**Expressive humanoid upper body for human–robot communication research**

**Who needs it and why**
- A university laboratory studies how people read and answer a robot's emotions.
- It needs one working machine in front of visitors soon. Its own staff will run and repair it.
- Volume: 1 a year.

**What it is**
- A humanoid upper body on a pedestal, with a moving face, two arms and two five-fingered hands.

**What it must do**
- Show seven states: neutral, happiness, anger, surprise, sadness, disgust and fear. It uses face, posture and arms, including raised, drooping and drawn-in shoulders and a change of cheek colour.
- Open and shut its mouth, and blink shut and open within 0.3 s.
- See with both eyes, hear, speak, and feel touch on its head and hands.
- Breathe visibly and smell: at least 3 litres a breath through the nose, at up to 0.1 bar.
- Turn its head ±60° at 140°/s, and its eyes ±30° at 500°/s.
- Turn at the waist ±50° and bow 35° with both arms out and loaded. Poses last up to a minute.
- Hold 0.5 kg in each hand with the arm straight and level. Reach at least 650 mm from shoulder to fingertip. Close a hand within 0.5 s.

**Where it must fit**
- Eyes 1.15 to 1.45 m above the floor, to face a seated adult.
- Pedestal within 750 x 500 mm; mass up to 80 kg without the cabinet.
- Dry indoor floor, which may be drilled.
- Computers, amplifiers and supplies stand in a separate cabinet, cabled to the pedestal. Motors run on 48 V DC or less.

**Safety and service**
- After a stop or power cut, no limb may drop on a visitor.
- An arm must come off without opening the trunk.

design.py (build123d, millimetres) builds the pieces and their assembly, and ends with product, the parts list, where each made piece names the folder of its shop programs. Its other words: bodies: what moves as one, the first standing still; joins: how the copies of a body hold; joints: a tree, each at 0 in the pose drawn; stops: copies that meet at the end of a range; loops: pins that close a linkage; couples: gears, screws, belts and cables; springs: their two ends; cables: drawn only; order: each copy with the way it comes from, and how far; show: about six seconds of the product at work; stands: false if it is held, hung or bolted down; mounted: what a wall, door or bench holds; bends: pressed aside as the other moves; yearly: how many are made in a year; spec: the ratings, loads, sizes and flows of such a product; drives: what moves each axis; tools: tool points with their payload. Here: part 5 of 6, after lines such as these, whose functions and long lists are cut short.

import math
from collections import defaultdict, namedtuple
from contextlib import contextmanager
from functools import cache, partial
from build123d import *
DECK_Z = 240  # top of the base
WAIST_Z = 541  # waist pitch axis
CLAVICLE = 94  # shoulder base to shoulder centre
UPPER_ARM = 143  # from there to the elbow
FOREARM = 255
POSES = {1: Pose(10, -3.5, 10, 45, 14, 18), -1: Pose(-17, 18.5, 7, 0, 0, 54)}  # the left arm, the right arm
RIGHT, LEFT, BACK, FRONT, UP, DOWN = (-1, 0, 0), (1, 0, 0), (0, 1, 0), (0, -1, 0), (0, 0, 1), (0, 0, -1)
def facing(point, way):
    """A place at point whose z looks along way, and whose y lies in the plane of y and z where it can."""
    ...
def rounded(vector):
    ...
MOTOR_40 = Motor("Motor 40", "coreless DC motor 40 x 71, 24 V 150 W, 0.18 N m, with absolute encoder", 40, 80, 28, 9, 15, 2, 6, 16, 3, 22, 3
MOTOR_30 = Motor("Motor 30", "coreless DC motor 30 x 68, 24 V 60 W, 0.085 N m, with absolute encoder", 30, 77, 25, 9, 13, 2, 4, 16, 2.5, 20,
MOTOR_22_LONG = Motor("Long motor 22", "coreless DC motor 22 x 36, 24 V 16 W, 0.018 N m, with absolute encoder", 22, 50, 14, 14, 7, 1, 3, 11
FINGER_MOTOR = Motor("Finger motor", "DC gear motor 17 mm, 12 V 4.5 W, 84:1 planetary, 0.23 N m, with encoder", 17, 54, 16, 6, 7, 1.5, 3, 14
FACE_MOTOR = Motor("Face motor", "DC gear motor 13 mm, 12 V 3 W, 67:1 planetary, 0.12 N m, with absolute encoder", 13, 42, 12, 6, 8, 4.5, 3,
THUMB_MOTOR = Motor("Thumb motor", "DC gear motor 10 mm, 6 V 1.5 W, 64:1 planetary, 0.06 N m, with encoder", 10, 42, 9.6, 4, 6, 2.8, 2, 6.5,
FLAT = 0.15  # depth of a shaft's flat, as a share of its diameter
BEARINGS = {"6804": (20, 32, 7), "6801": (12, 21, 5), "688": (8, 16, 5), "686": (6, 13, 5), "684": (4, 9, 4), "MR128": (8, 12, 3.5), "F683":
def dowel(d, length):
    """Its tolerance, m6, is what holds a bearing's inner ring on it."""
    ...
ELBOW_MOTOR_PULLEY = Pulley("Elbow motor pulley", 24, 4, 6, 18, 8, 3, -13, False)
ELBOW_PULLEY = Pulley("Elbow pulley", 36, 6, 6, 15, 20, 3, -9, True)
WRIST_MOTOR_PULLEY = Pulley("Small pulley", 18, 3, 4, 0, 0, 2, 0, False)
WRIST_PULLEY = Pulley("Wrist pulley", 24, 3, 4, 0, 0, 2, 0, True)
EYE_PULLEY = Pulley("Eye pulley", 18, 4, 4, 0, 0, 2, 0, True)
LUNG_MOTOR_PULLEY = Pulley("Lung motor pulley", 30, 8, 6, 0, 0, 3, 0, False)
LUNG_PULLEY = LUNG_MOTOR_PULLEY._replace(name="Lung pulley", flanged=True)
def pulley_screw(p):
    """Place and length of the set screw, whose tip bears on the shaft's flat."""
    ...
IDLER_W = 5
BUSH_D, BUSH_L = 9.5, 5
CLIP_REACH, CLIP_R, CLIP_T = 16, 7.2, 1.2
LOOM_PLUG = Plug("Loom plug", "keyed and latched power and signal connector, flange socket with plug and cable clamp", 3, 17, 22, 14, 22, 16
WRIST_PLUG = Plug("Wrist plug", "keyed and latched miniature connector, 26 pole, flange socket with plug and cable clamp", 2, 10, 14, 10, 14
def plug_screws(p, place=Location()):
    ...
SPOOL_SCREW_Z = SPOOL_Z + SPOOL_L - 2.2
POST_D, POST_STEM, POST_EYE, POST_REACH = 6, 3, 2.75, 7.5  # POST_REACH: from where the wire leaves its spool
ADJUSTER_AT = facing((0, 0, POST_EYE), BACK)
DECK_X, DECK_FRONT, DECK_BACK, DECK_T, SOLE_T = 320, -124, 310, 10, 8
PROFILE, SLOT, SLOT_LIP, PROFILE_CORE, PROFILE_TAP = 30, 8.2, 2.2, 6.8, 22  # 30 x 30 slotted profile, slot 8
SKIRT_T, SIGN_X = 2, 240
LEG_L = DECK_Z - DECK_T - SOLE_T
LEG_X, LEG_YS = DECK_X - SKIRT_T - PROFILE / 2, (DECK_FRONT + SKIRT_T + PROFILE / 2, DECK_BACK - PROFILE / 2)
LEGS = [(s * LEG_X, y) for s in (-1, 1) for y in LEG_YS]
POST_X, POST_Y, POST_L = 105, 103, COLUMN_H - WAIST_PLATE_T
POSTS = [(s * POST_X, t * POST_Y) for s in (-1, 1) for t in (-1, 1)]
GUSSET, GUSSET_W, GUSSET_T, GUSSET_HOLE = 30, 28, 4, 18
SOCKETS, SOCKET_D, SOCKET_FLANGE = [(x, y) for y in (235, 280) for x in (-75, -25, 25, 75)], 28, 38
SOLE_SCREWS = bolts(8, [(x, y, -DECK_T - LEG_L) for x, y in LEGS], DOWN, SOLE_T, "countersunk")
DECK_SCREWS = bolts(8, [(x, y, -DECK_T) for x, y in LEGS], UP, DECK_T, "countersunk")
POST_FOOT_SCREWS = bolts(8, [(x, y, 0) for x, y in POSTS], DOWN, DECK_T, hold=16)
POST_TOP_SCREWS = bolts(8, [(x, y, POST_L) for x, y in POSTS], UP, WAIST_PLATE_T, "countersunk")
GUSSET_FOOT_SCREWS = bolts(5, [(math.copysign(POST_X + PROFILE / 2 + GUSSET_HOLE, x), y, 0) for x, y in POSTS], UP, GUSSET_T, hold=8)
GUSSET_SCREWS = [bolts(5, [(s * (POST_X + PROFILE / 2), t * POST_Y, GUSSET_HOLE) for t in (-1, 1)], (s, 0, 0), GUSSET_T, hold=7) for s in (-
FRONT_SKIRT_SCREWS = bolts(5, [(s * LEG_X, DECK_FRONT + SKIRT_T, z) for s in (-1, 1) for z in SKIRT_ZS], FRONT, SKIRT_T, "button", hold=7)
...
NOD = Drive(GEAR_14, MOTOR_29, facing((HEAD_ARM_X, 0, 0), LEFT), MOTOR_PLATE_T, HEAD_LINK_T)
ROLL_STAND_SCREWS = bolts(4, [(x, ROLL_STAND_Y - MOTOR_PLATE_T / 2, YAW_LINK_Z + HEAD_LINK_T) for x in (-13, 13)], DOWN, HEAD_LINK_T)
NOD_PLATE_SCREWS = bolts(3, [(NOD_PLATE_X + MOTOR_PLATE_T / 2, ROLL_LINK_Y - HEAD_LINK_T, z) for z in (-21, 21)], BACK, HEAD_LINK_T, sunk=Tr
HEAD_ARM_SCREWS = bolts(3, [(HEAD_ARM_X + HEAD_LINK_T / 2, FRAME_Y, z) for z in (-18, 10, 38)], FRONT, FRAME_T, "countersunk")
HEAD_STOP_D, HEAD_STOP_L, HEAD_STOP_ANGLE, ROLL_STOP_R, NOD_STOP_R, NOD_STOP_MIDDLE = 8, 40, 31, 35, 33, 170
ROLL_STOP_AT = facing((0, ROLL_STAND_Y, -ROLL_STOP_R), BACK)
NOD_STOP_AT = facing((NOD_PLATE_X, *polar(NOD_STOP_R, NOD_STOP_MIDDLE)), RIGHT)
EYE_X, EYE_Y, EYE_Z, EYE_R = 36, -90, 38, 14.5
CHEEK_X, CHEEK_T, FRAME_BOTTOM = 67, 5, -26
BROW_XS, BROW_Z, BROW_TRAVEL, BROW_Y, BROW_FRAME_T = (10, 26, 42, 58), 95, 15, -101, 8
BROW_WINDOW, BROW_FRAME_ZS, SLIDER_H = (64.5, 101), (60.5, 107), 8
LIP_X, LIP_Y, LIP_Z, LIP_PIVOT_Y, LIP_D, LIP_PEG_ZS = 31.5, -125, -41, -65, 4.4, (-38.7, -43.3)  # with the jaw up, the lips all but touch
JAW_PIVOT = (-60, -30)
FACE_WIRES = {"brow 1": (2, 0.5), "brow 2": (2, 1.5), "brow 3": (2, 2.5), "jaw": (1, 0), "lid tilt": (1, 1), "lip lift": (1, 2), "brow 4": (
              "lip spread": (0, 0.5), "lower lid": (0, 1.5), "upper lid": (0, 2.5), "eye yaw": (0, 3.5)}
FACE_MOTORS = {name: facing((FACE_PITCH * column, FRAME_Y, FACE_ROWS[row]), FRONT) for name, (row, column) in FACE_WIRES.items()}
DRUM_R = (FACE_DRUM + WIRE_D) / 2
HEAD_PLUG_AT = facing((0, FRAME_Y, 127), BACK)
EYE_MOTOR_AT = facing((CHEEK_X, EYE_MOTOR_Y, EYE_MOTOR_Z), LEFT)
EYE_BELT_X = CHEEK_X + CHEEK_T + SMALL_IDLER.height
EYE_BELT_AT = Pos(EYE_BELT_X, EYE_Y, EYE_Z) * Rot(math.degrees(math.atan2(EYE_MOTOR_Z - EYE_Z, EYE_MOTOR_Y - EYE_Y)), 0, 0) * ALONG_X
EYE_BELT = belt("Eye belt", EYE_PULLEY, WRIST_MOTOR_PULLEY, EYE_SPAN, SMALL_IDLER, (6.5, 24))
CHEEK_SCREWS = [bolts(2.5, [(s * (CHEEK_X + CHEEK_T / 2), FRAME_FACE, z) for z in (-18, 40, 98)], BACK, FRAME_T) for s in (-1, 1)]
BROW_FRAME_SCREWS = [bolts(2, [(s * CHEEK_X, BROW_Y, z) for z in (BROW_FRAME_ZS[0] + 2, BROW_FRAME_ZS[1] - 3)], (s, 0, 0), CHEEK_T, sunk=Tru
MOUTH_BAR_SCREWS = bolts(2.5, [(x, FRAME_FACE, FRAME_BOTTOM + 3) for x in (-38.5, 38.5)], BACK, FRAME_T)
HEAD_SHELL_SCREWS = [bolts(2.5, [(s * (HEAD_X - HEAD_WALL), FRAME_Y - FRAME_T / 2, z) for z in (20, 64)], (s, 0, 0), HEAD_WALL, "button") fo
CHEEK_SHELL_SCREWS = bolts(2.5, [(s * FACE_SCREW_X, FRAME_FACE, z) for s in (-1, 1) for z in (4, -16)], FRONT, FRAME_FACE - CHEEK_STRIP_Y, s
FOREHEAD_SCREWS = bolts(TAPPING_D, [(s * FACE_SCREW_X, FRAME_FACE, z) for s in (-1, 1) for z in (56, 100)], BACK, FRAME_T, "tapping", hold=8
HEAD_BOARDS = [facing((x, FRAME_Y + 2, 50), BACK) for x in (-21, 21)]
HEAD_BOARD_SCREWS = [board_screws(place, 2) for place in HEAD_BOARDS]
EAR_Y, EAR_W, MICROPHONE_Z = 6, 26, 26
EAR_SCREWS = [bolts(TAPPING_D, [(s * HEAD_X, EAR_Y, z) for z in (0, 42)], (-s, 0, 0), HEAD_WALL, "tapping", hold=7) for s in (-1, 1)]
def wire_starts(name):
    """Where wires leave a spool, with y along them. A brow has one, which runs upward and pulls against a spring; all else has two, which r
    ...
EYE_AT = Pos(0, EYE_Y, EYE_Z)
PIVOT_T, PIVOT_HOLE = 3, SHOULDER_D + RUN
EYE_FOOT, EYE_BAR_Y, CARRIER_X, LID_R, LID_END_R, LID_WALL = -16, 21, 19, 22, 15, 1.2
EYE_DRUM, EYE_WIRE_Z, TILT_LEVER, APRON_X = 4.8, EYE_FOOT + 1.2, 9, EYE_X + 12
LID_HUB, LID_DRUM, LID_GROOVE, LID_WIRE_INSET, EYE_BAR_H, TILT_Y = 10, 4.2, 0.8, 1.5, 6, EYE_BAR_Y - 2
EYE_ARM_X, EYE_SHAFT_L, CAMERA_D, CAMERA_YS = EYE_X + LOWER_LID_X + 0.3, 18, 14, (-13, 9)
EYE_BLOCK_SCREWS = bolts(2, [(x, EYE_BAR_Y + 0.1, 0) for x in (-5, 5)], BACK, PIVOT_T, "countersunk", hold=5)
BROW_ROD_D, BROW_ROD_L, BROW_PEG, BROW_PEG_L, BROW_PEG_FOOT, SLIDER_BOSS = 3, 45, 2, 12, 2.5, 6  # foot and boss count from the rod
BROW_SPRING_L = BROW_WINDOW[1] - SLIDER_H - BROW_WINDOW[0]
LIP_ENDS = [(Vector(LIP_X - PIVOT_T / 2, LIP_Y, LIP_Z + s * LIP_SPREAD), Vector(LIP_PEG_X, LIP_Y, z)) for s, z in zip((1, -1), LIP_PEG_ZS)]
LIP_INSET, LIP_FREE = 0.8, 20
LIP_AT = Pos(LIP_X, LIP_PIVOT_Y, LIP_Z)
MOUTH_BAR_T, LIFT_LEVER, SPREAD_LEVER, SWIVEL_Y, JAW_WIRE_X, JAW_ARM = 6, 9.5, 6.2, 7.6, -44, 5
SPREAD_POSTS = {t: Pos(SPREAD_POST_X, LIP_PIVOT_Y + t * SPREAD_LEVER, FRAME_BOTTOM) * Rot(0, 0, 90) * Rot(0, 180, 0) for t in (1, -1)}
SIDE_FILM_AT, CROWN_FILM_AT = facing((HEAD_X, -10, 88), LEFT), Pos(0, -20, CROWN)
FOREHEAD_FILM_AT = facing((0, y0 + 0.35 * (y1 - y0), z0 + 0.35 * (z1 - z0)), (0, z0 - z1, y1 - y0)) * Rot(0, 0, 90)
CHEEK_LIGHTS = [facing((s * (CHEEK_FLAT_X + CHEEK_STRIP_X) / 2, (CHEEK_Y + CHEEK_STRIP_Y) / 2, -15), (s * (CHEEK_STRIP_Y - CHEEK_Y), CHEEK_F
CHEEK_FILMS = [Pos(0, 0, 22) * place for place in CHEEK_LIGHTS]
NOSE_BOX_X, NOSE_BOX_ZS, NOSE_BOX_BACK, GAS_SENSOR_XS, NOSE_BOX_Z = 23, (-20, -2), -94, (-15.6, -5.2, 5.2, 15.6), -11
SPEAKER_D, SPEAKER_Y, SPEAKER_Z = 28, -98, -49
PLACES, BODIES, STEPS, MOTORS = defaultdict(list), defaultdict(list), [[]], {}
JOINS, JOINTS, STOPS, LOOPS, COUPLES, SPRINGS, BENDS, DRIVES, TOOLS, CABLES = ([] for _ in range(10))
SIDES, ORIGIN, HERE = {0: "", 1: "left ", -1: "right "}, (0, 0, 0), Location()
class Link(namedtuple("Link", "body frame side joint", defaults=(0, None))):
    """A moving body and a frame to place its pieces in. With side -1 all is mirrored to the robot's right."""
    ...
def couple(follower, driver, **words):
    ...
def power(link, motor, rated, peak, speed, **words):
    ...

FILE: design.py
def fit_motor(link, rotor, motor, at, *screws, travel=0):
    copies = [link.at(at).copy(motor.name), rotor.at(at).copy(motor.name + " shaft")]
    link.at(at).step(copies, DOWN, travel or motor.shaft_length + 4)
    MOTORS[rotor.joint] = link.at(at), motor
    if screws:
        link.screw(*screws)
    return copies


def fit_reducer(case, output, moving, drive, rotor, sense):
    g = drive.gear
    parts = [link.at(drive.at).copy(f"{g.name} {part}") for link, part in ((case, "housing"), (output, "flexspline"), (rotor, "wave generator"))]
    case.at(drive.at).step(parts, UP, 20 + g.stub)
    case.screw(drive.ring_screws)
    couple(rotor, moving, ratio=-sense * g.ratio, between=parts[:0:-1], unit=True)


def fit_drive(case, output, drive, rating, moving=None, sense=1, **words):
    """Motor and reducer in line. The flat of the motor's shaft drives the wave generator, so the reducer slides off and bares the motor's screws."""
    moving = moving or output
    rotor = case.rotor(moving.joint.removeprefix(SIDES[case.side]) + " rotor", drive.at)
    motor = fit_motor(case, rotor, drive.motor, drive.motor_at, drive.motor_screws)
    fit_reducer(case, output, moving, drive, rotor, sense)
    power(moving, motor, *rating, **words)


def fit_bearing(housing_link, shaft_link, size, at, housing=None, shaft=None, way=UP, path=None):
    """A ball bearing, pressed into the copy housing and onto the copy shaft."""
    rings = [link.at(at).copy(f"Bearing {size} {ring} ring") for link, ring in ((housing_link, "outer"), (shaft_link, "inner"))]
    housing_link.at(at).step(rings, way, BEARINGS[size][2] + 6, path)
    JOINS.extend([ring, other, "press"] for ring, other in zip(rings, (housing, shaft)) if other)
    return rings


def fit_idler(link, b, rotor, pulley, band, side=1):
    """link stands in the belt's frame. The bearing's outer ring rolls on the back of band, which the rotor's pulley drives."""
    foot, idler, name = link.at(b.idler_foot(side)), b.idler, b.name.lower() + " idler"
    wheel = foot.rotor(name, HERE)
    with foot.aside(name, UP, 12):
        rings = fit_bearing(wheel, foot, idler.bearing, Pos(0, 0, idler.height - IDLER_W / 2), shaft=foot.put(idler.name), way=DOWN if idler.height < IDLER_W else UP)
    link.screw(b.idler_screw(side))
    couple(wheel, rotor, between=[rings[0], pulley], belt=band, crossed=True)


def fit_plug(link, p, at):
    link.at(at).put(p.name, UP, 10)
    link.screw(plug_screws(p, at))


def fit_post(link, name, at, plate):
    with link.at(at).aside(name + " post", UP, 12):
        link.at(at).put("Sheath post", press=plate)
        link.at(at * ADJUSTER_AT).put("Cable adjuster", UP, 10)


def lock_pulley(hub, pulley):
    place, length = pulley_screw(pulley)
    hub.set_screw(pulley.screw, length, place)


def fit_pulley(rotor, pulley, at, travel=20):
    copy = rotor.at(at).put(pulley.name, UP, travel)
    lock_pulley(rotor.at(at), pulley)
    return copy


def fit_spool(link, name, spool, motor, at, *screws):
    """A gear motor with the spool that winds a wire."""
    rotor = link.rotor(name + " spool", at)
    copies = fit_motor(link, rotor, motor, at, *screws)
    rotor.at(at).put(spool, UP, 12)
    rotor.at(at).set_screw(2, 3, facing((0, motor.shaft * (0.5 - FLAT) + 3, SPOOL_SCREW_Z), BACK))
    return rotor.at(at), copies


def fit_shoulder_screw(link, at):
    return link.at(at).put("Shoulder screw", UP, 7)

# ---------------------------------------------------------------- pedestal and waist
def lay_out_pedestal(base):
    base.put("Sole plate")
    base.each("Base leg", [Pos(x, y, -DECK_T - LEG_L) for x, y in LEGS])
    base.screw(SOLE_SCREWS)
    across = lambda sets: [place * Rot(0, 0, 90) for screws in sets for place in screws.places]
    for places in (FRONT_SKIRT_SCREWS.places, across(SIDE_SKIRT_SCREWS)):
        base.each("Slot nut", places, UP, LEG_L)
    with base.aside("column"):
        base.put("Deck")
        posts = base.each("Column post", [Pos(x, y) for x, y in POSTS])
        base.screw(POST_FOOT_SCREWS)
        base.each("Slot nut", across(GUSSET_SCREWS), UP, POST_L)
        base.each("Gusset", [Pos(math.copysign(POST_X + PROFILE / 2, x), y) * Rot(0, 0, 0 if x > 0 else 180) for x, y in POSTS])
        base.screw(GUSSET_FOOT_SCREWS, *GUSSET_SCREWS)
        base.each("Harness socket", [Pos(x, y) for x, y in SOCKETS])
        base.screw(SOCKET_SCREWS)
    base.screw(DECK_SCREWS)
    middle = -DECK_T - LEG_L / 2
    for s, screws in zip((-1, 1), SIDE_SKIRT_SCREWS):
        base.at(facing((s * (DECK_X - SKIRT_T), sum(LEG_YS) / 2, middle), (s, 0, 0)) * Rot(0, 0, 90)).put("Side skirt")
        base.screw(screws)
    skirt = base.at(facing((0, DECK_FRONT + SKIRT_T, middle), FRONT)).put("Front skirt")
    base.screw(FRONT_SKIRT_SCREWS)
    base.at(facing((0, DECK_FRONT, middle), FRONT)).put("Sign board", glue=skirt)
    sheet = base.at(facing((0, -POST_Y - PROFILE / 2, POST_L / 2), FRONT)).put("Column panel")
    JOINS.extend([sheet, post, "glue"] for post in posts[::2])

    waist = base.at(Pos(0, 0, WAIST_Z - DECK_Z)).hinge("waist yaw", "waist", span=(-60, 60))
    with base.aside("waist yaw drive", UP, 230):
        base.put("Waist plate")
        actuator = [base.copy("Waist yaw actuator"), waist.copy("Waist yaw output")]
        base.step(actuator, DOWN)
        base.screw(YAW_CASE_SCREWS)
        base.at(HOME_SENSOR_AT).put("Home sensor")
        base.at(HOME_SENSOR_AT).screw(HOME_SENSOR_SCREWS)
    base.screw(POST_TOP_SCREWS)
    power(waist, actuator, 30, 70, 60)
    return waist


def lay_out_waist(waist):
    trunk = waist.hinge("waist pitch", "trunk", ALONG_X, (-20, 40))
    waist.put("Waist hub")
    waist.put_dowelled("Waist bridge", (DRIVE_FOOT_PINS, IDLE_FOOT_PINS), UP, 60)
    waist.screw(YAW_OUTPUT_SCREWS)
    waist.put("Drive upright")
    waist.screw(DRIVE_FOOT_SCREWS)
    actuator = [waist.copy("Waist pitch " + part) for part in ("motor", "brush ring", "flange", "gear")] + [trunk.copy("Waist pitch output")]
    waist.step(actuator, LEFT, 250)
    waist.screw(PITCH_CASE_SCREWS, then=220)
    with waist.aside("idle upright", path=[(0, 0, 12), (-70, 0, 0)]):  # it slides in under the motor, and is lowered on to its dowels
        idle = waist.put("Idle upright")
        pin = waist.at(facing((IDLE_X, 0, 0), RIGHT)).put("Waist pin", press=idle)
        waist.at(TERMINAL_AT).put("Motor socket")
        waist.at(TERMINAL_AT).screw(TERMINAL_SCREWS)
        waist.put("Waist tie", LEFT)
        waist.screw(TIE_SCREWS[0])
        with trunk.aside("idle side plate", RIGHT, 20):
            side_plate = trunk.put("Idle side plate")
            trunk.at(WAIST_STOP_AT * Pos(0, 0, -20)).put(dowel(WAIST_STOP_D, 20), UP, 24, press=side_plate)
            fit_bearing(trunk, waist, "6804", facing((7 - SIDE_X - SIDE_T, 0, 0), RIGHT), side_plate, pin)
    waist.screw(IDLE_FOOT_SCREWS, then=UPRIGHT_TOP - FOOT_Z)
    waist.screw(TIE_SCREWS[1])
    power(trunk, actuator[3:], 100, 240, 60, brake=True)

    forks = [trunk.on(s).at(SHOULDER_AT).hinge("shoulder base yaw", "shoulder fork", span=(-20, 20)) for s in (1, -1)]
    neck = trunk.at(NECK_AT).hinge("neck pitch", "neck", NECK_PITCH.at, (-30, 30))
    with trunk.aside("trunk frame", path=[(4, 0, 0), (0, 0, 200)]):
        trunk.put("Shoulder deck")
        stand = trunk.at(NECK_AT)
        stand.pin(NECK_STAND_PINS, stand.put("Neck stand"))
        stand.screw(NECK_STAND_SCREWS)
        fit_drive(stand, neck, NECK_PITCH, (15, 45, 160))
        with stand.aside("neck prop", RIGHT, 40):
            prop = stand.put("Neck prop")
            pin = stand.at(facing((NECK_PROP_X, 0, 0), RIGHT)).put("Neck pin", press=prop)
            with neck.aside("neck idle plate", RIGHT, 12):
                plate = neck.put("Neck idle plate")
                neck.pin(NECK_BRIDGE_PINS[0], plate)
                neck.at(NECK_STOP_AT * Pos(0, 0, -14)).put(dowel(NECK_STOP_D, 14), UP, 16, press=plate)
                fit_bearing(neck, stand, "6801", facing((5 - NECK_SIDE_X - NECK_SIDE_T, 0, 0), RIGHT), plate, pin)
        stand.pin(NECK_PROP_PINS, prop)
        stand.screw(NECK_PROP_SCREWS)
        trunk.each("Spine plate", [HERE, Pos(SPINE_T - 2 * SPINE_X, 0)], DOWN)
        trunk.screw(SPINE_TOP_SCREWS)
        for fork in forks:
            fit_drive(trunk.on(fork.side).at(SHOULDER_AT), fork, BASE_YAW, (20, 60, 90))
        floor = trunk.put("Trunk floor", DOWN)
        trunk.screw(SPINE_FOOT_SCREWS)
        trunk.put("Back plate", BACK)
        trunk.screw(BACK_PLATE_SCREWS)
        trunk.each("Cable clip", [place * Pos(0, 0, BACK_PLATE_T) * Rot(0, 0, turn) for place, turn in zip(CLIP_SCREWS.places, (0, 180, 180))], BACK)
        trunk.screw(CLIP_SCREWS)
        trunk.put("Lung tie", FRONT)
        trunk.screw(LUNG_TIE_SCREWS)
        trunk.put("Drive side plate", LEFT)
        trunk.pin(FLOOR_PINS[1], floor)
        trunk.screw(FLOOR_SCREWS[1])
    trunk.screw(PITCH_OUTPUT_SCREWS)
    trunk.pin(FLOOR_PINS[0], floor)
    trunk.screw(FLOOR_SCREWS[0])
    return trunk, forks, neck


# ---------------------------------------------------------------- lungs and chest
def lay_out_lungs(lungs):
    travel = (7 - CYLINDER_SEAT - PISTON_Z, LUNG_H + CYLINDER_SEAT - NUT_L + 4 - PISTON_Z)
    halves = [lungs.on(s) for s in (1, -1)]
    pistons = [half.slide("lung", "piston", travel) for half in halves]
    screws = [half.rotor("lung screw", Pos(BALL_SCREW_X, 0)) for half in halves]
    rotor = lungs.rotor("lung rotor", Pos(0, LUNG_MOTOR_Y))
    shaft_line = rotor.at(Pos(0, LUNG_MOTOR_Y))
    lungs.each("Lung spacer", [Pos(x, y, -LUNG_PLATE_T - LUNG_SPACER) for x, y in LUNG_FEET])
    with lungs.aside("lungs", path=[(0, 0, 1), (0, -150, 0)]):
        bottom = lungs.put("Lung bottom plate")
        with lungs.aside("lung motor"):
            lungs.put("Lung motor stool")
            motor = fit_motor(lungs, rotor, MOTOR_40, LUNG_MOTOR_AT, LUNG_MOTOR_SCREWS)
            shaft_line.put("Coupling", DOWN)
            shaft_line.set_screw(3, 4, facing((0, MOTOR_40.shaft * (0.5 - FLAT) + 4, COUPLING_SCREWS[1][0]), BACK))
        lungs.screw(STOOL_SCREWS)
        spindles, belts = [], []
        for half, piston, screw, z in zip(halves, pistons, screws, LUNG_BELT_ZS):
            rings = fit_bearing(half, screw, "688", LUNG_CAP_AT * Pos(0, 0, -5), bottom)
            cap = half.at(LUNG_CAP_AT).put("Lung bearing cap", UP, 10)
            half.at(LUNG_CAP_AT).screw(LUNG_CAP_SCREWS)
            foot = half.at(Pos(GUIDE_X, 0, -CYLINDER_SEAT)).put("Guide foot", UP, 14, press=bottom)
            half.at(Pos(GUIDE_X, 0, -CYLINDER_SEAT - 8)).put("Guide rod", press=foot)
            with half.aside("piston", UP, 130):
                middle = piston.at(Pos(CYLINDER_X, 0, PISTON_Z))
                disc_copy = middle.put("Piston")
                middle.at(Pos(0, 0, PISTON_T / 2)).put("Piston seal")
                piston.at(Pos(GUIDE_X, 0, PISTON_Z)).put("Piston bush", press=disc_copy)
                unit = [screw.at(Pos(BALL_SCREW_X, 0)).copy("Ball screw"), piston.at(Pos(BALL_SCREW_X, 0, PISTON_Z)).copy("Ball nut")]
                half.step(unit, DOWN, 130)
                heads = middle.screw(NUT_SCREWS)
            JOINS.append([rings[1], unit[0], "press"])
            STOPS.append({"joint": piston.joint, "at": travel[0], "between": [heads[0], cap]})
            half.at(Pos(CYLINDER_X, 0, -CYLINDER_SEAT)).put("Lung cylinder", UP, 230)
            half.at(Pos(CYLINDER_X, 0, LID_SEAL_Z - CYLINDER_SEAT)).put("Lid seal")
            wheel = fit_pulley(screw, LUNG_PULLEY, facing((BALL_SCREW_X, 0, z), DOWN), 30)
            turn = math.degrees(math.atan2(-BALL_SCREW_X, -LUNG_MOTOR_Y))
            belts.append((wheel, half.at(Pos(0, LUNG_MOTOR_Y, z) * Rot(0, 0, turn)).put("Lung belt", "wound")))
            spindles.append(unit)
        with lungs.aside("lung shaft", DOWN):  # with its bearing pressed on, it passes up through both slack belts into the coupling
            shaft = shaft_line.put("Lung shaft")
            drivers = [fit_pulley(rotor, LUNG_MOTOR_PULLEY, Pos(0, LUNG_MOTOR_Y, z), 55) for z in LUNG_BELT_ZS[::-1]][::-1]
            with lungs.aside("lung shaft frame", DOWN):
                frame = lungs.put("Lung shaft frame")
                fit_bearing(lungs, rotor, "688", Pos(0, LUNG_MOTOR_Y, SHELF_Z - 5), frame, shaft)
        lungs.screw(SHAFT_FRAME_SCREWS)
        shaft_line.set_screw(3, 4, facing((0, 8 * (0.5 - FLAT) + 4, COUPLING_SCREWS[0][0]), BACK))
        for piston, screw, unit, driver, (wheel, band) in zip(pistons, screws, spindles, drivers, belts):
            wheels = [wheel, driver]
            if piston.side > 0:
                couple(screw, piston, ratio=-360 / BALL_SCREW_LEAD, between=unit, unit=True)
                couple(rotor, screw, between=wheels[::-1], belt=band)
            else:
                couple(screw, rotor, between=wheels, belt=band)
                couple(piston, screw, ratio=BALL_SCREW_LEAD / 360, between=unit[::-1], unit=True)
        lungs.each("Lung tie rod", [Pos(x, y) for x, y in TIE_RODS])
        lungs.screw(TIE_ROD_SCREWS[0])
        with lungs.aside("lung lid"):
            top = lungs.put("Lung top plate")
            for half, piston, screw, unit in zip(halves, pistons, screws, spindles):
                fit_bearing(half, screw, "688", Pos(BALL_SCREW_X, 0, LUNG_H + CYLINDER_SEAT), top, unit[0], DOWN)
                STOPS.append({"joint": piston.joint, "at": travel[1], "between": [unit[1], top]})
                fitting = half.at(FITTING_AT)
                fitting.put("Port insert", UP, 12, press=top)
                fitting.step([fitting.copy("Air fitting stud"), fitting.copy("Air elbow")])
        lungs.screw(TIE_ROD_SCREWS[1])
    lungs.screw(LUNG_FOOT_SCREWS, LUNG_TOP_SCREWS)
    power(pistons[0], motor, 200, 600, 100)
    lungs.put("Chest foot")
    lungs.screw(CHEST_FOOT_SCREWS)


def lay_out_chest(lungs):
    with lungs.aside("chest", path=[(0, 0, 34), (0, -120, 0)]):
        lungs.put("Chest cover")
        lungs.put("Chest bracket", BACK)
        lungs.screw(CHEST_SCREWS)
    lungs.screw(CHEST_BRACKET_SCREWS)


# ---------------------------------------------------------------- hand
def lay_out_finger(hand, name, place, curl, spool, motor):
    """Base, three phalanges, and at each joint a free pulley, a return spring and a pin."""
    pieces = ["Proximal phalanx", "Middle phalanx", "Fingertip"]
    links = [hand.at(place)]
    with links[0].aside(name, DOWN, 30):
        before = links[0].put("Finger base")
        for piece, film, joint, drop in zip(pieces, FINGER_FILMS, ("", " middle", " tip"), (0, *PHALANGES)):
            root = links[-1].at(Pos(0, 0, -drop))
            bone = root.hinge(name + joint, f"{name} {piece.lower()}", facing(ORIGIN, BACK), (0, 90), curl)
            spring = root.at(Rot(0, curl / 2, 0))
            (x, z), y = SPRING_LEG, hand.side * SPRING_Y
            with root.aside(f"{name}{joint} pulley", DOWN, 18):
                root.put("Joint pulley")
                SPRINGS.append({"copy": spring.put("Finger spring", (0, hand.side, 0), 8), "from": [root.body, spring.point((x, y, z))], "to": [bone.body, spring.point((x, y, -z))]})
            phalanx_copy = bone.put(piece, DOWN, 20)
            bone.at(facing((0, -FINGER_D / 2, 0), BACK)).put(dowel(FINGER_PIN, FINGER_D), UP, 16, press=phalanx_copy)
            if hand.side > 0:  # only the left hand wears its contact films
                bone.put(film, DOWN, 50, glue=phalanx_copy)
            STOPS.append({"joint": bone.joint, "at": -curl, "between": [phalanx_copy, before]})
            links.append(bone)
            before = phalanx_copy
        bone.screw(TIP_SCREWS)
    for link in links[2:]:  # equal springs bend the three joints alike until the finger meets something; then it wraps round
        couple(link, links[1], ratio=1, cable=True)
    couple(spool, links[1], ratio=round(3 * (JOINT_PULLEY_D + TENDON_D) / (2 * TENDON_R), 2), cable=True)
    # The spool pulls 54 N. Through 700 degrees of lined sheath, at a friction of 0.05, 29 N arrive: 0.124 N m at each joint, of which the spring takes 0.014 to 0.033.
    power(links[1], motor, 0.12, 0.3, 260)  # with all three joints closing; the first alone makes 780 degrees a second
    return links


def lay_out_thumb_swing(hand):
    thumb = hand.hinge("thumb swing", "thumb block", THUMB_AT, (-20, 85), POSES[hand.side].thumb)
    worm_at = facing((WORM_X, THUMB_Y, WORM_Z), BACK)
    worm, rotor = hand.rotor("thumb worm", worm_at), hand.rotor("thumb rotor", THUMB_MOTOR_AT)
    with hand.aside("thumb drive", RIGHT):
        box = hand.put("Left thumb gear box")
        rings = [fit_bearing(hand, worm, "F683", place, box, path=[(0, 0, 2.5), (-20, 0, 0)])[1] for place in WORM_BEARINGS]
        thread = worm.at(worm_at).put("Worm", RIGHT, 25)
        pin = worm.at(facing((WORM_X, SPUR_Y - SPUR_W / 2, WORM_Z), BACK)).put(dowel(*WORM_SHAFT), UP, 24, press=thread)
        JOINS.extend([ring, pin, "press"] for ring in rings)
        spur = worm.at(facing((WORM_X, SPUR_Y, WORM_Z), BACK) * Rot(0, 0, 180 / TEETH)).put("Thumb spur gear", DOWN, 8, press=pin)
        motor = fit_motor(hand, rotor, THUMB_MOTOR, THUMB_MOTOR_AT, travel=24)
        pinion = rotor.at(THUMB_MOTOR_AT * Pos(0, 0, THUMB_MOTOR_AT.position.Y - SPUR_Y)).put("Thumb pinion", UP, 8, glue=motor[1])
        hub = thumb.at(Pos(THUMB_X, THUMB_Y, WORM_Z))
        wheel = hub.copy("Worm wheel")
        hand.step([wheel], RIGHT, 20)
        thumb, reach = thumb.at(THUMB_AT), THUMB_SHAFT_D * (0.5 - FLAT) + 3
        thumb.at(Pos(0, 0, THUMB_SHAFT_FOOT) * Rot(0, 0, -90)).put("Thumb shaft", DOWN, 24)
        hub.set_screw(3, 3, facing((-reach, 0, WHEEL_SCREW_Z), RIGHT))
        thumb.put("Thumb block", DOWN, 12)
        thumb.set_screw(3, 3, facing((reach, 0, -4), LEFT))
    hand.screw(THUMB_BOX_SCREWS)
    couple(worm, thumb, ratio=-TEETH * hand.side, between=[thread, wheel])
    couple(rotor, worm, ratio=1, between=[pinion, spur])
    power(thumb, motor, 0.2, 0.5, 60)
    return thumb


def lay_out_hand(hand, spools):
    frame = hand.put("Left palm frame")
    hand.at(Pos(0, TENDON_Y, THUMB_BOX_TOP)).put("Cable bush", UP, 12, glue=frame)
    hand.at(PALM_BOARD_AT).put("Sensor board")
    hand.screw(PALM_BOARD_SCREWS)
    thumb = lay_out_thumb_swing(hand)
    fingers = {}
    for name, place in FINGER_PLACES.items():
        fingers[name] = lay_out_finger(hand, name, place, 0, *spools[name])
        hand.at(place).set_screw(2, 4, facing((BASE_SPIGOT / 2 + 4, 0, BASE_SCREW_Z), LEFT))
    back = hand.put("Left hand back shell", LEFT)
    hand.screw(BACK_SHELL_SCREWS)
    hand.at(BACK_PAD_AT).put("Hand back pad", glue=back)
    shell = hand.put("Left palm shell", RIGHT)
    hand.screw(PALM_SHELL_SCREWS)
    hand.at(PALM_TOUCH_AT[hand.side]).put("Touch pad", glue=hand.put("Palm pad", RIGHT, glue=shell) if hand.side > 0 else shell)
    fingers["thumb"] = lay_out_finger(thumb, "thumb", THUMB_PLACE, THUMB_CURL, *spools["thumb"])
    for s in (-1, 1):
        thumb.at(THUMB_PLACE).set_screw(2, 3, facing((0, s * 7, BASE_SCREW_Z - 1), (0, s, 0)))
    hand.at(Pos(0, TENDON_Y, HAND_Z)).put("Cable bush", UP, 10, glue=hand.put("Yoke base"))
    hand.screw(HAND_SCREWS)
    TOOLS.append({"on": frame, "at": hand.point((SHELL_X[0], 0, -90)), "payload_kg": 0.5})
    return fingers


# ---------------------------------------------------------------- wrist
WRIST_RATING = (1.2, 2.4, 180)  # the level hand takes 0.85 N m with its payload in the palm, and 1.1 N m with it in the fingers


def lay_out_wrist(wrist, spools):
    gimbal = wrist.hinge("wrist sideways", "wrist gimbal", SIDEWAYS.at, (-25, 25), POSES[wrist.side].sideways)
    hand = gimbal.hinge("wrist bend", "hand", facing(ORIGIN, BACK), (-70, 70))
    crank = gimbal.hinge("wrist crank", "wrist crank", BEND.at)
    with wrist.aside("wrist housing", DOWN, 40):
        housing = wrist.put("Wrist housing")
        wrist.pin(WRIST_PLATE_PINS, housing)
        back = fit_bearing(wrist, gimbal, "684", facing((WRIST_BACK_X + 4, 0, 0), RIGHT), housing)
    wrist.screw(TWIST_OUTPUT.output_screws)
    with wrist.aside("wrist drives", RIGHT, 60):
        wrist.put("Wrist plate")
        fast, rotor = wrist.rotor("wrist sideways input", SIDEWAYS.at), wrist.rotor("wrist sideways rotor", WRIST_MOTOR_AT)
        fit_reducer(wrist, gimbal, gimbal, SIDEWAYS, fast, 1)
        with wrist.aside("wrist gimbal", LEFT, 20):
            block_copy = gimbal.put("Left wrist gimbal")
            fit_drive(gimbal, crank, BEND, WRIST_RATING)
            DRIVES[-1]["joint"] = hand.joint  # the two links turn the hand as the crank turns
            with crank.at(BEND.at).aside("wrist crank", UP, 10):
                crank_copy = crank.at(BEND.at).put("Wrist crank")
                for s in (1, -1):
                    crank.at(facing((s * CRANK_R, LINK_Y + LINK_T - 8, BEND_Z), BACK)).put("Hard pin", UP, 10, press=crank_copy)
            crank.screw(BEND.output_screws)
            pivots = [gimbal.at(facing((0, s * (YOKE_Y - 12), 0), (0, s, 0))).put(dowel(4, 16), UP, 16, press=block_copy) for s in (1, -1)]
            JOINS.append([back[1], gimbal.at(facing((WRIST_BACK_X - 8, 0, 0), LEFT)).put(dowel(4, 12), UP, 12, press=block_copy), "press"])
        gimbal.screw(SIDEWAYS.output_screws)
        motor = fit_motor(wrist, rotor, MOTOR_22_LONG, WRIST_MOTOR_AT, WRIST_MOTOR_SCREWS)
    wrist.screw(WRIST_PLATE_SCREWS)
    wheels = [fit_pulley(rotor, WRIST_MOTOR_PULLEY, WRIST_MOTOR_AT * Pos(0, 0, WRIST_PALM_X - WRIST_BELT_X)), fit_pulley(fast, WRIST_PULLEY, facing((WRIST_BELT_X, 0, 0), RIGHT))]
    band = wrist.at(WRIST_BELT_AT).put("Wrist belt", "wound")
    couple(rotor, fast, between=wheels, belt=band)
    power(gimbal, motor, *WRIST_RATING)
    fit_idler(wrist.at(WRIST_BELT_AT), WRIST_BELT, rotor, wheels[0], band)
    fit_plug(wrist, WRIST_PLUG, WRIST_PLUG_AT)

    for number, s in enumerate((1, -1), 1):
        link = crank.hinge(f"wrist link {number}", f"wrist link {number}", facing((s * CRANK_R, LINK_Y, BEND_Z), BACK))
        place = facing((s * CRANK_R, LINK_Y + LINK_T, 0), FRONT)
        with gimbal.aside(f"wrist link {number}", BACK, 10):
            link_copy = link.at(place).put("Wrist link")
            JOINS.extend([bush, link_copy, "press"] for bush in link.at(place).each("Link bush", [HERE, Pos(0, BEND_Z)], UP, 6))
        LOOPS.append({"between": [link.body, hand.body], "at": link.point((s * CRANK_R, LINK_Y, 0)), "axis": link.way(BACK)})
    for turn, pivot in zip((0, 180), pivots):
        arm = hand.at(Rot(0, 0, turn))
        with arm.aside(f"yoke arm {1 + turn // 180}", BACK, 12):
            arm_copy = arm.put("Yoke arm")
            fit_bearing(arm, gimbal.at(Rot(0, 0, turn)), "684", facing((0, YOKE_Y + 4, 0), FRONT), arm_copy, pivot)
            for s in (1, -1) * (turn == 0):
                hand.at(facing((s * CRANK_R, LINK_Y + 8, 0), FRONT)).put("Hard pin", UP, 10, press=arm_copy)
    with hand.aside("hand", DOWN, 30):
        fingers = lay_out_hand(hand, spools)
    hand.screw(*YOKE_SCREWS)
    return gimbal, hand, fingers


# ---------------------------------------------------------------- arm
Arm = namedtuple("Arm", "fork cradle bracket shoulder upper forearm wrist gimbal hand spools fingers")

def lay_out_upper_arm(shoulder, pose):
    flange = shoulder.at(UPPER_ARM_AT)
    upper = flange.hinge("shoulder twist", "upper arm", span=(-90, 90))
    forearm = upper.hinge("elbow", "forearm", ELBOW.at, (0, 135), pose.elbow)
    top = upper.put("Upper arm plate")
    fit_drive(upper, flange, ARM_TWIST, (5.5, 18, 150), upper, -1)
    shoulder.put("Shoulder floor")
    flange.screw(ARM_TWIST.output_screws)
    with upper.aside("elbow drive", LEFT, 90):
        upper.put("Left upper arm outer plate")
        fast, rotor = upper.rotor("elbow input", ELBOW.at), upper.rotor("elbow rotor", ELBOW_MOTOR_AT)
        fit_reducer(upper, forearm, forearm, ELBOW, fast, 1)
        motor = fit_motor(upper, rotor, MOTOR_30, ELBOW_MOTOR_AT)
        hub = rotor.at(facing((ELBOW_BELT_X, ELBOW_MOTOR_Y, ELBOW_MOTOR_Z), LEFT))
        with upper.aside("pulley sleeve", LEFT, 14):
            sleeve = upper.at(PULLEY_SLEEVE_AT).put("Pulley sleeve")
            rings = fit_bearing(upper, rotor, "MR128", PULLEY_SLEEVE_AT * Pos(0, 0, PULLEY_SLEEVE_L - BEARINGS["MR128"][2]), sleeve)
            driver = hub.put(ELBOW_MOTOR_PULLEY.name, UP, 24)
        upper.screw(ELBOW_MOTOR_SCREWS)
        lock_pulley(hub, ELBOW_MOTOR_PULLEY)
        wheels = [driver, fit_pulley(fast, ELBOW_PULLEY, facing((ELBOW_BELT_X, 0, -UPPER_ARM), LEFT), 24)]
        band = upper.at(ELBOW_BELT_AT).put("Elbow belt", "wound")
        couple(rotor, fast, between=wheels, belt=band)
        JOINS.append([rings[1], wheels[0], "press"])
        fit_idler(upper.at(ELBOW_BELT_AT), ELBOW_BELT, rotor, wheels[0], band)
    upper.pin(ARM_SIDE_PINS[1], top)
    upper.screw(ARM_SIDE_SCREWS[1])
    power(forearm, motor, 7.8, 25, 180)
    forearm = forearm.at(ELBOW_AT)
    forearm.put("Left elbow drum", RIGHT)
    forearm.at(ELBOW_OUTPUT.at).put("Elbow pin")
    forearm.screw(ELBOW_OUTPUT.output_screws)
    with upper.aside("upper arm inner plate", RIGHT, 15):
        plate = upper.put("Left upper arm inner plate")
        fit_bearing(upper, forearm.at(ELBOW_AT.inverse()), "6801", facing((-ARM_X - BEARINGS["6801"][2], 0, -UPPER_ARM), LEFT), plate)
    upper.pin(ARM_SIDE_PINS[0], top)
    upper.screw(ARM_SIDE_SCREWS[0])
    upper.put("Upper arm cover", FRONT, 50)
    upper.screw(*ARM_COVER_SCREWS)
    fit_plug(upper, LOOM_PLUG, ARM_PLUG_AT)
    return upper, forearm


def lay_out_forearm(forearm, pose):
    wrist = forearm.hinge("wrist twist", "wrist", span=(-90, 90), pose=pose.twist)
    cap = forearm.put("Forearm cap", DOWN)
    forearm.at(Pos(0, CAP_PORT_Y - 2, CAP_TOP - BUSH_L)).put("Cable bush", DOWN, glue=cap)
    forearm.screw(CAP_SCREWS)
    forearm.each("Standoff", STANDOFF_STUDS.places, DOWN, 10)
    with forearm.aside("forearm motors", DOWN, 70):
        plate = forearm.put("Finger motor plate")
        fit_drive(forearm, wrist, TWIST, WRIST_RATING, sense=-1)
        spools = {}
        for name, place, screws, post in zip(("thumb", *FINGERS), FINGER_MOTOR_PLACES, FINGER_MOTOR_SCREWS, SHEATH_POSTS):
            spools[name] = fit_spool(forearm, name, "Spool", FINGER_MOTOR, place, screws)
            fit_post(forearm, name, post, plate)
    forearm.screw(FINGER_PLATE_SCREWS)
    return wrist.at(Pos(0, 0, -FOREARM)), spools


def fit_cheek(link, cheek, pin, at):
    """Its pin is pressed in on the bench."""
    with link.aside(cheek.lower(), FRONT, 40):
        plate = link.put(cheek)
        link.at(at).put(pin, press=plate)


def fit_front_plate(outer, inner, name):
    """It gets its bearing and cap on the bench, and then slides on to the pin."""
    with outer.aside(name.removeprefix("Left "), FRONT, 20):
        plate = outer.put(name)
        fit_bearing(outer, inner, "6801", HUB_AT * Pos(0, 0, -5), plate)
        outer.at(HUB_AT).put("Bearing cap", UP, 10)
        outer.screw(HUB_SCREWS)
    return plate


def lay_out_arm(fork):
    pose = POSES[fork.side]
    lifted = fork.hinge("shoulder lift", "cradle", LIFT.at, (-20, 20), pose.lift)
    cradle = lifted.at(PITCH_AT)
    bracket = cradle.hinge("shoulder pitch", "roll bracket", span=(-50, 180), sense=-1)
    centre = bracket.at(PITCH_AT.inverse() * Pos(CLAVICLE, 0, 0))
    shoulder = centre.hinge("shoulder roll", "shoulder", ROLL_OUTPUT.at, (-10, 150), pose.roll, -1)
    fork.put_dowelled("Fork floor", (FORK_PINS, FORK_FRONT_PINS))
    fork.screw(BASE_YAW.output_screws)
    fork.put("Fork rear plate", BACK)
    fork.screw(FORK_SCREWS[1])
    fit_drive(fork, lifted, LIFT, (34, 90, 90), brake=True)
    fit_plug(fork, LOOM_PLUG, FORK_PLUG_AT)
    with fork.aside("cradle", path=[(0, -3, 0), (170, 0, 0)]):
        flange = cradle.put("Cradle flange")
        fit_drive(cradle, bracket, PITCH, (16, 50, 150), sense=-1)
        cradle.put("Left cradle rear cheek", BACK)
        for pins in (CRADLE_PINS, CRADLE_FRONT_PINS):
            cradle.pin(pins, flange)
        cradle.screw(CRADLE_SCREWS[1])
    lifted.screw(LIFT.output_screws)
    fit_cheek(cradle, "Cradle front cheek", "Cradle pin", PITCH_AT.inverse() * facing((0, -CRADLE_Y - PLATE_T, 0), FRONT))
    cradle.screw(CRADLE_SCREWS[0])
    fit_front_plate(fork, lifted, "Left fork front plate")
    fork.screw(FORK_SCREWS[0])

    bracket.put_dowelled("Roll base", ROLL_PINS)
    bracket.screw(PITCH.output_screws)
    bracket.put("Roll motor plate", BACK, 15)
    bracket.screw(ROLL_SCREWS[1])
    fit_drive(bracket, shoulder.at(ROLL_OUTPUT.at * ROLL.at.inverse()), ROLL, (16, 50, 150), sense=-1)
    fit_cheek(bracket, "Roll cheek", "Shoulder pin", facing((0, ROLL_FRONT - ROLL_CHEEK_T, ROLL_H), FRONT))
    bracket.screw(ROLL_SCREWS[0])
    rear = shoulder.put("Left shoulder rear plate", BACK)
    shoulder.screw(ROLL_OUTPUT.output_screws)
    plate = fit_front_plate(shoulder, centre, "Left shoulder front plate")
    with shoulder.aside("arm", path=[(0, 0, -2), (120, 0, 0)]):
        upper, forearm = lay_out_upper_arm(shoulder, pose)
        wrist, spools = lay_out_forearm(forearm, pose)
        gimbal, hand, fingers = lay_out_wrist(wrist, spools)
        for half in SLEEVE_HALVES:
            forearm.at(half).put("Forearm sleeve", BACK, 45)
            forearm.at(half).screw(*SLEEVE_CAP_SCREWS, *SLEEVE_PLATE_SCREWS)
    for pins, side_plate in zip(SHOULDER_FLOOR_PINS, (plate, rear)):
        shoulder.pin(pins, side_plate)
    shoulder.screw(*SHOULDER_FLOOR_SCREWS)
    return Arm(fork, cradle, bracket, shoulder, upper, forearm, wrist, gimbal, hand, spools, fingers)


# ---------------------------------------------------------------- neck
def fit_head_stop(link, at, holder):
    link.at(at * Pos(0, 0, -HEAD_STOP_L)).put(dowel(HEAD_STOP_D, HEAD_STOP_L), UP, HEAD_STOP_L + 2, press=holder)


def lay_out_neck(neck):
    turning = neck.at(HEAD_AT).hinge("neck yaw", "neck yaw link", span=(-70, 70))
    rolling = turning.hinge("neck roll", "neck roll link", NECK_ROLL.at, (-30, 30))
    head = rolling.hinge("nod", "head", NOD.at, (-30, 30))
    neck.put_dowelled("Neck drive plate", NECK_BRIDGE_PINS[1:], LEFT, 8)
    neck.screw(NECK_PITCH.output_screws)
    with neck.aside("throat"):
        neck.put("Throat plate")
        fit_drive(neck, turning.at(HEAD_AT.inverse()), NECK_YAW, (5.5, 18, 160))
        neck.put("Neck column", BACK)
        neck.put("Neck bridge", DOWN)
        neck.screw(*NECK_COLUMN_SCREWS)
        fit_plug(neck, LOOM_PLUG, NECK_PLUG_AT)
    neck.screw(*NECK_BRIDGE_SCREWS)
    with turning.aside("neck yaw link"):
        turning.put("Neck yaw link")
        roll_stand = turning.put("Neck roll stand")
        turning.screw(ROLL_STAND_SCREWS)
        fit_head_stop(turning, ROLL_STOP_AT, roll_stand)
        fit_drive(turning, rolling, NECK_ROLL, (2.1, 7, 160))
    turning.screw(NECK_YAW.within(HEAD_AT).output_screws)
    with rolling.aside("neck roll link", FRONT):
        rolling.put("Neck roll link")
        nod_plate = rolling.put("Nod motor plate", FRONT)
        rolling.screw(NOD_PLATE_SCREWS)
        fit_head_stop(rolling, NOD_STOP_AT, nod_plate)
    rolling.screw(NECK_ROLL.output_screws)
    fit_drive(rolling, head, NOD, (2.1, 7, 160))
    return turning, rolling, head


# ---------------------------------------------------------------- face
def lay_out_eyes(head, pull):
    frame = head.at(EYE_AT).hinge("eye pitch", "eye frame", ALONG_X, (-35, 35))
    shafts = []
    with head.aside("eyes", RIGHT, 20):
        frame_copy = frame.put("Eye frame")
        block_copy = frame.put("Eye block", FRONT)
        frame.screw(EYE_BLOCK_SCREWS)
        sockets = [frame.on(s).at(Pos(EYE_X, 0)) for s in (1, -1)]
        for socket in sockets:
            lid = socket.hinge("lower lid", "lower lid", facing(ORIGIN, RIGHT), (0, 25))
            lid.put("Lower eyelid", FRONT)
            pull(lid, "lower lid", LID_PULL)
        frame.at(ALONG_X * Pos(0, 0, -12)).put(dowel(3, 24), UP, 82, press=block_copy)
        for socket in sockets:
            shafts.append(socket.at(facing((EYE_ARM_X - EYE_X - PIVOT_T, 0, 0), LEFT)).put("Eye shaft", UP, 10, press=frame_copy))
            eye = socket.hinge("eye yaw", "eye", span=(-35, 35))
            with socket.aside("eyeball"):
                ball = eye.put("Eyeball")
                eye.put("Eye camera", FRONT, glue=ball)
                eye.at(facing((0, 0, EYE_FOOT), DOWN)).put("Threaded insert", UP, 8, glue=ball)
            fit_shoulder_screw(eye, facing((0, 0, EYE_FOOT), DOWN))
            pull(eye, "eye yaw", EYE_PULL)
            carrier = socket.hinge("lid tilt", "lid carrier", facing(ORIGIN, BACK), (-12, 12))
            lid = carrier.hinge("upper lid", "upper lid", facing(ORIGIN, RIGHT), (-49, 5))  # fully down, it meets the raised lower lid
            with socket.aside("upper lid"):
                carrier.put("Lid carrier")
                lid.put("Upper eyelid")
                for s in (-1, 1):
                    fit_shoulder_screw(carrier, facing((s * CARRIER_X, 0, 0), (s, 0, 0)))
            fit_shoulder_screw(carrier, facing((0, EYE_BAR_Y, 0), BACK))
            pull(carrier, "lid tilt", TILT_PULL)
            pull(lid, "upper lid", LID_PULL)
    return frame, shafts


def lay_out_brows(head, pull):
    sliders = []
    with head.aside("brows", FRONT):
        frame = head.put("Brow frame")
        for side in (1, -1):
            for number, x in enumerate(BROW_XS, 1):
                post = head.on(side).at(Pos(x, BROW_Y, 0))
                slider = post.at(Pos(0, 0, BROW_Z)).slide(f"brow {number}", f"brow slider {number}", (-BROW_TRAVEL, 0))
                copy = slider.put("Brow slider", FRONT, 15)
                spring = post.at(Pos(0, 0, BROW_WINDOW[0])).put("Brow spring", FRONT, 15)
                post.at(Pos(0, 0, BROW_FRAME_ZS[0])).put(dowel(BROW_ROD_D, BROW_ROD_L), UP, 48, press=frame)
                SPRINGS.append({"copy": spring, "from": [head.body, post.point((0, 0, BROW_WINDOW[0]))], "to": [slider.body, post.point((0, 0, BROW_WINDOW[0] + BROW_SPRING_L))]})
                STOPS.extend({"joint": slider.joint, "at": end, "between": [copy, frame]} for end in (0, -BROW_TRAVEL))
                pull(slider, f"brow {number}", BROW_PULL)
                sliders.append((slider, slider.at(facing((0, -BROW_PEG_FOOT, 0), FRONT)).put(dowel(BROW_PEG, BROW_PEG_L), UP, 8, glue=copy)))
    return sliders


# How a face wire pulls: its lever (none on a slide), then lasting and peak force or torque, and speed at the joint.
Pull = namedtuple("Pull", "lever rated peak speed")
EYE_PULL, LID_PULL, TILT_PULL = Pull(EYE_DRUM, 0.08, 0.2, 600), Pull(LID_DRUM, 0.05, 0.15, 900), Pull(TILT_LEVER, 0.1, 0.3, 200)
BROW_PULL, LIFT_PULL, SPREAD_PULL, JAW_PULL = Pull(None, 10, 30, 80), Pull(LIFT_LEVER, 0.15, 0.4, 200), Pull(SPREAD_LEVER, 0.12, 0.3, 200), Pull(JAW_ARM, 0.11, 0.3, 200)


def lay_out_head(head):
    spools, pulled = {}, {}

    def pull(link, name, how):
        spool, motor = spools[link.joint]
        couple(spool, link, ratio=round(how.lever / DRUM_R if how.lever else math.degrees(1 / DRUM_R), 2), cable=True)
        power(link, motor, *how[1:])
        pulled[link.joint] = (name, link, spool)

    with head.aside("face", path=[(8, 0, 0), (0, -150, 0)]):
        frame = head.put("Face frame")
        head.put("Head arm", BACK)
        head.screw(HEAD_ARM_SCREWS)
        for name, (row, column) in FACE_WIRES.items():
            for side in (1, -1) if column else (0,):
                spools[SIDES[side] + name] = fit_spool(head.on(side), name, "Face spool", FACE_MOTOR, FACE_MOTORS[name])
                for number, start in enumerate(wire_starts(name).values(), 1):
                    fit_post(head.on(side), f"{name} wire {number}", start * Pos(0, POST_REACH), frame)
        fit_plug(head, LOOM_PLUG, HEAD_PLUG_AT)
        for place, screws in zip(HEAD_BOARDS, HEAD_BOARD_SCREWS):
            head.each("Board spacer", screws.places, BACK, 10)
            head.at(place).put("Sensor board", UP, 10)
            head.screw(screws)
        with head.aside("mouth bar", FRONT):
            bar = head.put("Mouth bar")
            for side in (1, -1):
                for number, place in enumerate(SPREAD_POSTS.values(), 1):
                    fit_post(head.on(side), f"lip corner {number}", place, bar)
        head.screw(MOUTH_BAR_SCREWS)
        with head.aside("left cheek plate", FRONT):
            cheeks = [head.put("Left head cheek")]
            rotor = head.rotor("eye pitch rotor", EYE_MOTOR_AT)
            motor = fit_motor(head, rotor, FACE_MOTOR, EYE_MOTOR_AT)
        head.screw(CHEEK_SCREWS[1])
        eyes, shafts = lay_out_eyes(head, pull)
        sliders = lay_out_brows(head, pull)
        cheeks.append(head.put("Right head cheek", RIGHT, 20))
        head.screw(CHEEK_SCREWS[0], *BROW_FRAME_SCREWS)
        for s, cheek, shaft in zip((1, -1), cheeks, shafts):
            fit_bearing(head.at(EYE_AT), eyes, "684", facing((s * (CHEEK_X + CHEEK_T - 4), 0, 0), (s, 0, 0)), cheek, shaft)
        wheels = [fit_pulley(rotor, WRIST_MOTOR_PULLEY, EYE_MOTOR_AT * Pos(0, 0, EYE_BELT_X - CHEEK_X)), fit_pulley(eyes, EYE_PULLEY, facing((EYE_BELT_X, 0, 0), LEFT))]
        band = head.at(EYE_BELT_AT * Rot(0, 180, 0)).put("Eye belt", "wound")
        couple(rotor, eyes, between=wheels, belt=band)
        fit_idler(head.at(EYE_BELT_AT), EYE_BELT, rotor, wheels[0], band, -1)
        power(eyes, motor, 0.11, 0.3, 600)
        levers = []
        for side in (1, -1):
            swivel = head.on(side).at(LIP_AT).hinge("lip spread", "lip swivel", span=(-6, 6))
            lever = swivel.hinge("lip lift", "lip lever", facing(ORIGIN, RIGHT), (-6, 6))
            swivel.put("Lip swivel", DOWN, 15)
            head.on(side).at(LIP_AT * facing((0, 0, FRAME_BOTTOM - LIP_Z), DOWN)).put("Shoulder screw", path=[(0, 0, 6.5), (0, -15, 0)])
            lever.put("Lip lever", RIGHT, 10)
            fit_shoulder_screw(swivel, facing((PIVOT_T / 2 + 0.1, 0, 0), RIGHT))
            pull(swivel, "lip spread", SPREAD_PULL)
            pull(lever, "lip lift", LIFT_PULL)
            levers.append(lever.at(LIP_AT.inverse()))
    head.screw(NOD.output_screws)

    head.at(FOREHEAD_FILM_AT).put("Touch film", UP, 10, glue=head.put("Forehead shell", FRONT, 70))
    head.screw(FOREHEAD_SCREWS)
    for (slider, first), *others in (sliders[:4], sliders[4:]):
        brow = slider.at(Pos(-BROW_XS[0], -BROW_Y)).put("Eyebrow", FRONT, 12, glue=first)
        BENDS.extend([brow, copy] for _, copy in others)
    with head.aside("cheeks", FRONT, 70):
        shell = head.put("Cheek shell")
        chamber = head.put("Smell chamber", BACK, glue=shell)
        for x in GAS_SENSOR_XS:
            head.at(facing((x, NOSE_BOX_BACK, NOSE_BOX_Z), BACK)).put("Gas sensor", UP, 10, glue=chamber)
        for light, film in zip(CHEEK_LIGHTS, CHEEK_FILMS):
            head.at(light).put("Cheek light", glue=shell)
            head.at(film).put("Cheek touch film", glue=shell)
    head.screw(CHEEK_SHELL_SCREWS)
    jaw = head.hinge("jaw", "jaw", facing((0, *JAW_PIVOT), LEFT), (0, 15))
    with head.aside("jaw", path=[(0, 0, -22), (0, -90, 0)]):
        jaw.at(facing((0, SPEAKER_Y, SPEAKER_Z), FRONT)).put("Speaker", UP, 10, glue=jaw.put("Jaw shell"))
    for s in (-1, 1):
        fit_shoulder_screw(head, facing((s * (CHEEK_X + CHEEK_T), *JAW_PIVOT), (s, 0, 0)))
    pull(jaw, "jaw", JAW_PULL)
    for lever in levers:
        for (corner, peg), holder in zip(LIP_ENDS, (head, jaw)):
            way = (peg - corner).normalized()
            spring = lever._replace(body=holder.body).at(facing(corner + way * LIP_INSET, way)).copy("Lip spring")
            head.step([spring], FRONT, 15)
            SPRINGS.append({"copy": spring, "from": [lever.body, lever.point(corner)], "to": [holder.body, lever.point(peg)]})
    with head.aside("skull", BACK, 240):
        shell = head.put("Head shell")
        for side in (1, -1):
            half = head.on(side)
            ear = half.put("Ear", LEFT)
            half.screw(EAR_SCREWS[1])
            half.at(facing((101, EAR_Y, MICROPHONE_Z), LEFT)).put("Microphone", UP, 15, glue=ear)
            half.at(SIDE_FILM_AT).put("Touch film", UP, 10, glue=shell)
        head.at(CROWN_FILM_AT).put("Crown touch film", UP, 10, glue=shell)
    head.screw(*HEAD_SHELL_SCREWS)
    return eyes, jaw, pulled


BASE = Link("base", Pos(0, 0, DECK_Z))
WAIST = lay_out_pedestal(BASE)
TRUNK, FORKS, NECK = lay_out_waist(WAIST)
lay_out_lungs(TRUNK.at(LUNG_AT))
TURNING, ROLLING, HEAD = lay_out_neck(NECK)
ARMS = [lay_out_arm(fork) for fork in FORKS]
lay_out_chest(TRUNK.at(LUNG_AT))
EYES, JAW, PULLED = lay_out_head(HEAD)


# ================================================================ cables, wires and hoses
# The computers, servo amplifiers, supplies and the latching stop button stand in a cabinet of their own, which is left out.
# The stop button brakes all axes to rest; half a second later a contactor opens the three motor rails, and the brakes close. Then, as on a power cut, relays that
# rest closed short the windings of every motor without a brake: a level arm with its payload sinks at about 27 degrees a second. An earth core ends on the deck.
# Rails: 48 V 20 A, 45 A peak (waist, shoulder lifts); 24 V 80 A, 160 A peak (arms, neck, lungs, brakes); 12 V 30 A (fingers, thumbs by PWM at 6 V, face,
# cameras, home sensor, cheek lights); 5 V 3 A (encoders, sensor boards, gas sensors, microphones).
# Each rail has its fuse, and each amplifier a current limit. Each camera, each cheek light and the home sensor has a fuse of 0.25 A, each brake and each limb's 5 V one of 1 A.
# Every motor has an amplifier of its own, and one screened lead: its power pair (three phases for a shoulder lift), its encoder's cores and its brake's pair.
# The encoders of waist pitch, arms, neck and face are absolute and count turns on a battery in the cabinet, so each axis knows its angle at power-up.
# Waist yaw finds its zero on the home sensor, and lungs and fingers on their stops, at a low current; the thumb swings until it meets the palm.
# Leads of more than 5 A share two to four contacts, and the encoders of a limb share their supply.
# Sockets 1 and 5, 4 and 8, power and signals of the right and left arm, by way of the plugs on fork, upper arm and wrist: base yaw (18 A peak), pitch and roll (20 A), lift
#   with brake (8 A), twist and elbow (11 A), three wrist motors (2 A), five finger motors (1 A), thumb motor (0.4 A), palm board (palm and back pads, and
#   the left fingers' contact films, to an analogue input). The two fingertip force sensors of each hand are not drawn
# Socket 2, waist: yaw actuator (9 A), pitch actuator with brake (18 A), lung motor (16 A), home sensor (digital input).
# Sockets 3, 6 and 7, neck and head, by way of the plugs on neck and face frame: lower pitch (20 A), yaw (11 A), roll and nod (4 A), 22 face motors (0.6 A), two cameras
#   (capture board), two microphones and speaker (sound board), cheek lights (dimmer), two head boards (touch films, thermistor and gas sensors to an analogue input).
BLACK_CORD, GREY_CORD, WHITE_CORD, BLUE_CORD, RED_LEAD, WIRE = "black rubber", "#8f8d85 rubber", "#e4e2da rubber", "#27507f rubber", "#d9452b rubber", "stainless steel"


def cable(d, finish, *stops):
    """Each stop is a link and a point, and perhaps a heading; without one the cable runs on smoothly."""
    points = [link.world(point) for link, point, *_ in stops]
    runs = [(b - a).normalized() for a, b in zip(points, points[1:])]
    headings = [(a + b).normalized() for a, b in zip(runs[:1] + runs, runs + runs[-1:])]
    CABLES.append({"d": d, "finish": finish, "through": [[link.body, rounded(point), link.way(way[0]) if way else rounded(heading)]
                                                       for (link, _, *way), point, heading in zip(stops, points, headings)]})


def along(link, *points):
    return [(link, point) for point in points]


def terminal(name, side=0, way=None):
    """Where a motor's lead enters: at its back, or at the side of its encoder that looks along way."""
    link, motor = MOTORS[SIDES[side] + name]
    if way is None:
        return link, (0, 0, -motor.length), UP
    return link, Vector(way) * motor.encoder_d / 2 + Vector(0, 0, motor.encoder / 2 - motor.length), -Vector(way)


def plug(link, number):
    return link, (*SOCKETS[number], 50), UP

def into(link, at, p, way, x=0):
    """Where a cable enters the plug p at the place at, along the plug's own axis way."""
    middle = Vector(x, 0, p.height - p.width / 2)
    return link.at(at), middle - Vector(way) * (p.length if way[0] else p.width) / 2, way


def out_of(*where, x=0):
    link, point, way = into(*where[:-1], tuple(-Vector(where[-1])), x)
    return link, point, where[-1]


def clipped(link, x, z):
    """The two mouths of a clip on the back plate."""
    return [(link, (x, FLOOR_BACK + BACK_PLATE_T + CLIP_R + 0.1, z + rise), UP) for rise in (-10, 10)]


def wire_body():
    fork = (BASE, (-25, 232, 105), UP)
    knee = (TRUNK, (-15, 175, 60), UP)
    cable(9, BLACK_CORD, plug(BASE, 1), fork, (BASE, (-20, 290, 190)), (BASE, (-15, 265, 270)), knee)
    cable(6, BLACK_CORD, fork, (BASE, (-20, 190, 140)), (BASE, (0, 100, 80)), (BASE, (0, YAW_MOTOR / 2, 60), FRONT))
    cable(2.5, "#6f9a3a rubber", fork, (BASE, (-70, 200, 90)), (BASE, (-140, 125, 35)), (BASE.at(GUSSET_FOOT_SCREWS.places[1]), (0, 3, GUSSET_T + 5), DOWN))
    sensor = BASE.at(HOME_SENSOR_AT)
    cable(3, GREY_CORD, fork, (BASE, (-45, 170, 150)), (BASE, (-70, 40, 140)), (sensor, (0, 12, -28)), (sensor, (0, 0, -10), UP), (sensor, ORIGIN, UP))
    socket = WAIST.at(TERMINAL_AT)
    cable(7, BLACK_CORD, knee, (TRUNK, (-40, 140, 85)), (WAIST, (-85, 110, -10)), (socket, (4, 55, 15)), (socket, (0, 28, 14), FRONT), (socket, (0, 7, 14), FRONT))
    cable(4, WHITE_CORD, (socket, (0, -7, 14), FRONT), (socket, (0, -28, 19)), (WAIST, (-118, -26, -42)), (WAIST, (-119, -12, -14)), (WAIST, (-102, -4, 0), LEFT))
    lungs = TRUNK.at(LUNG_AT)
    cable(5, BLACK_CORD, knee, (TRUNK, (-8, 160, 200)), (TRUNK, (0, 115, 273), FRONT), (lungs, (0, 50, 140)), (lungs, (0, -12, 146)), terminal("lung rotor"))
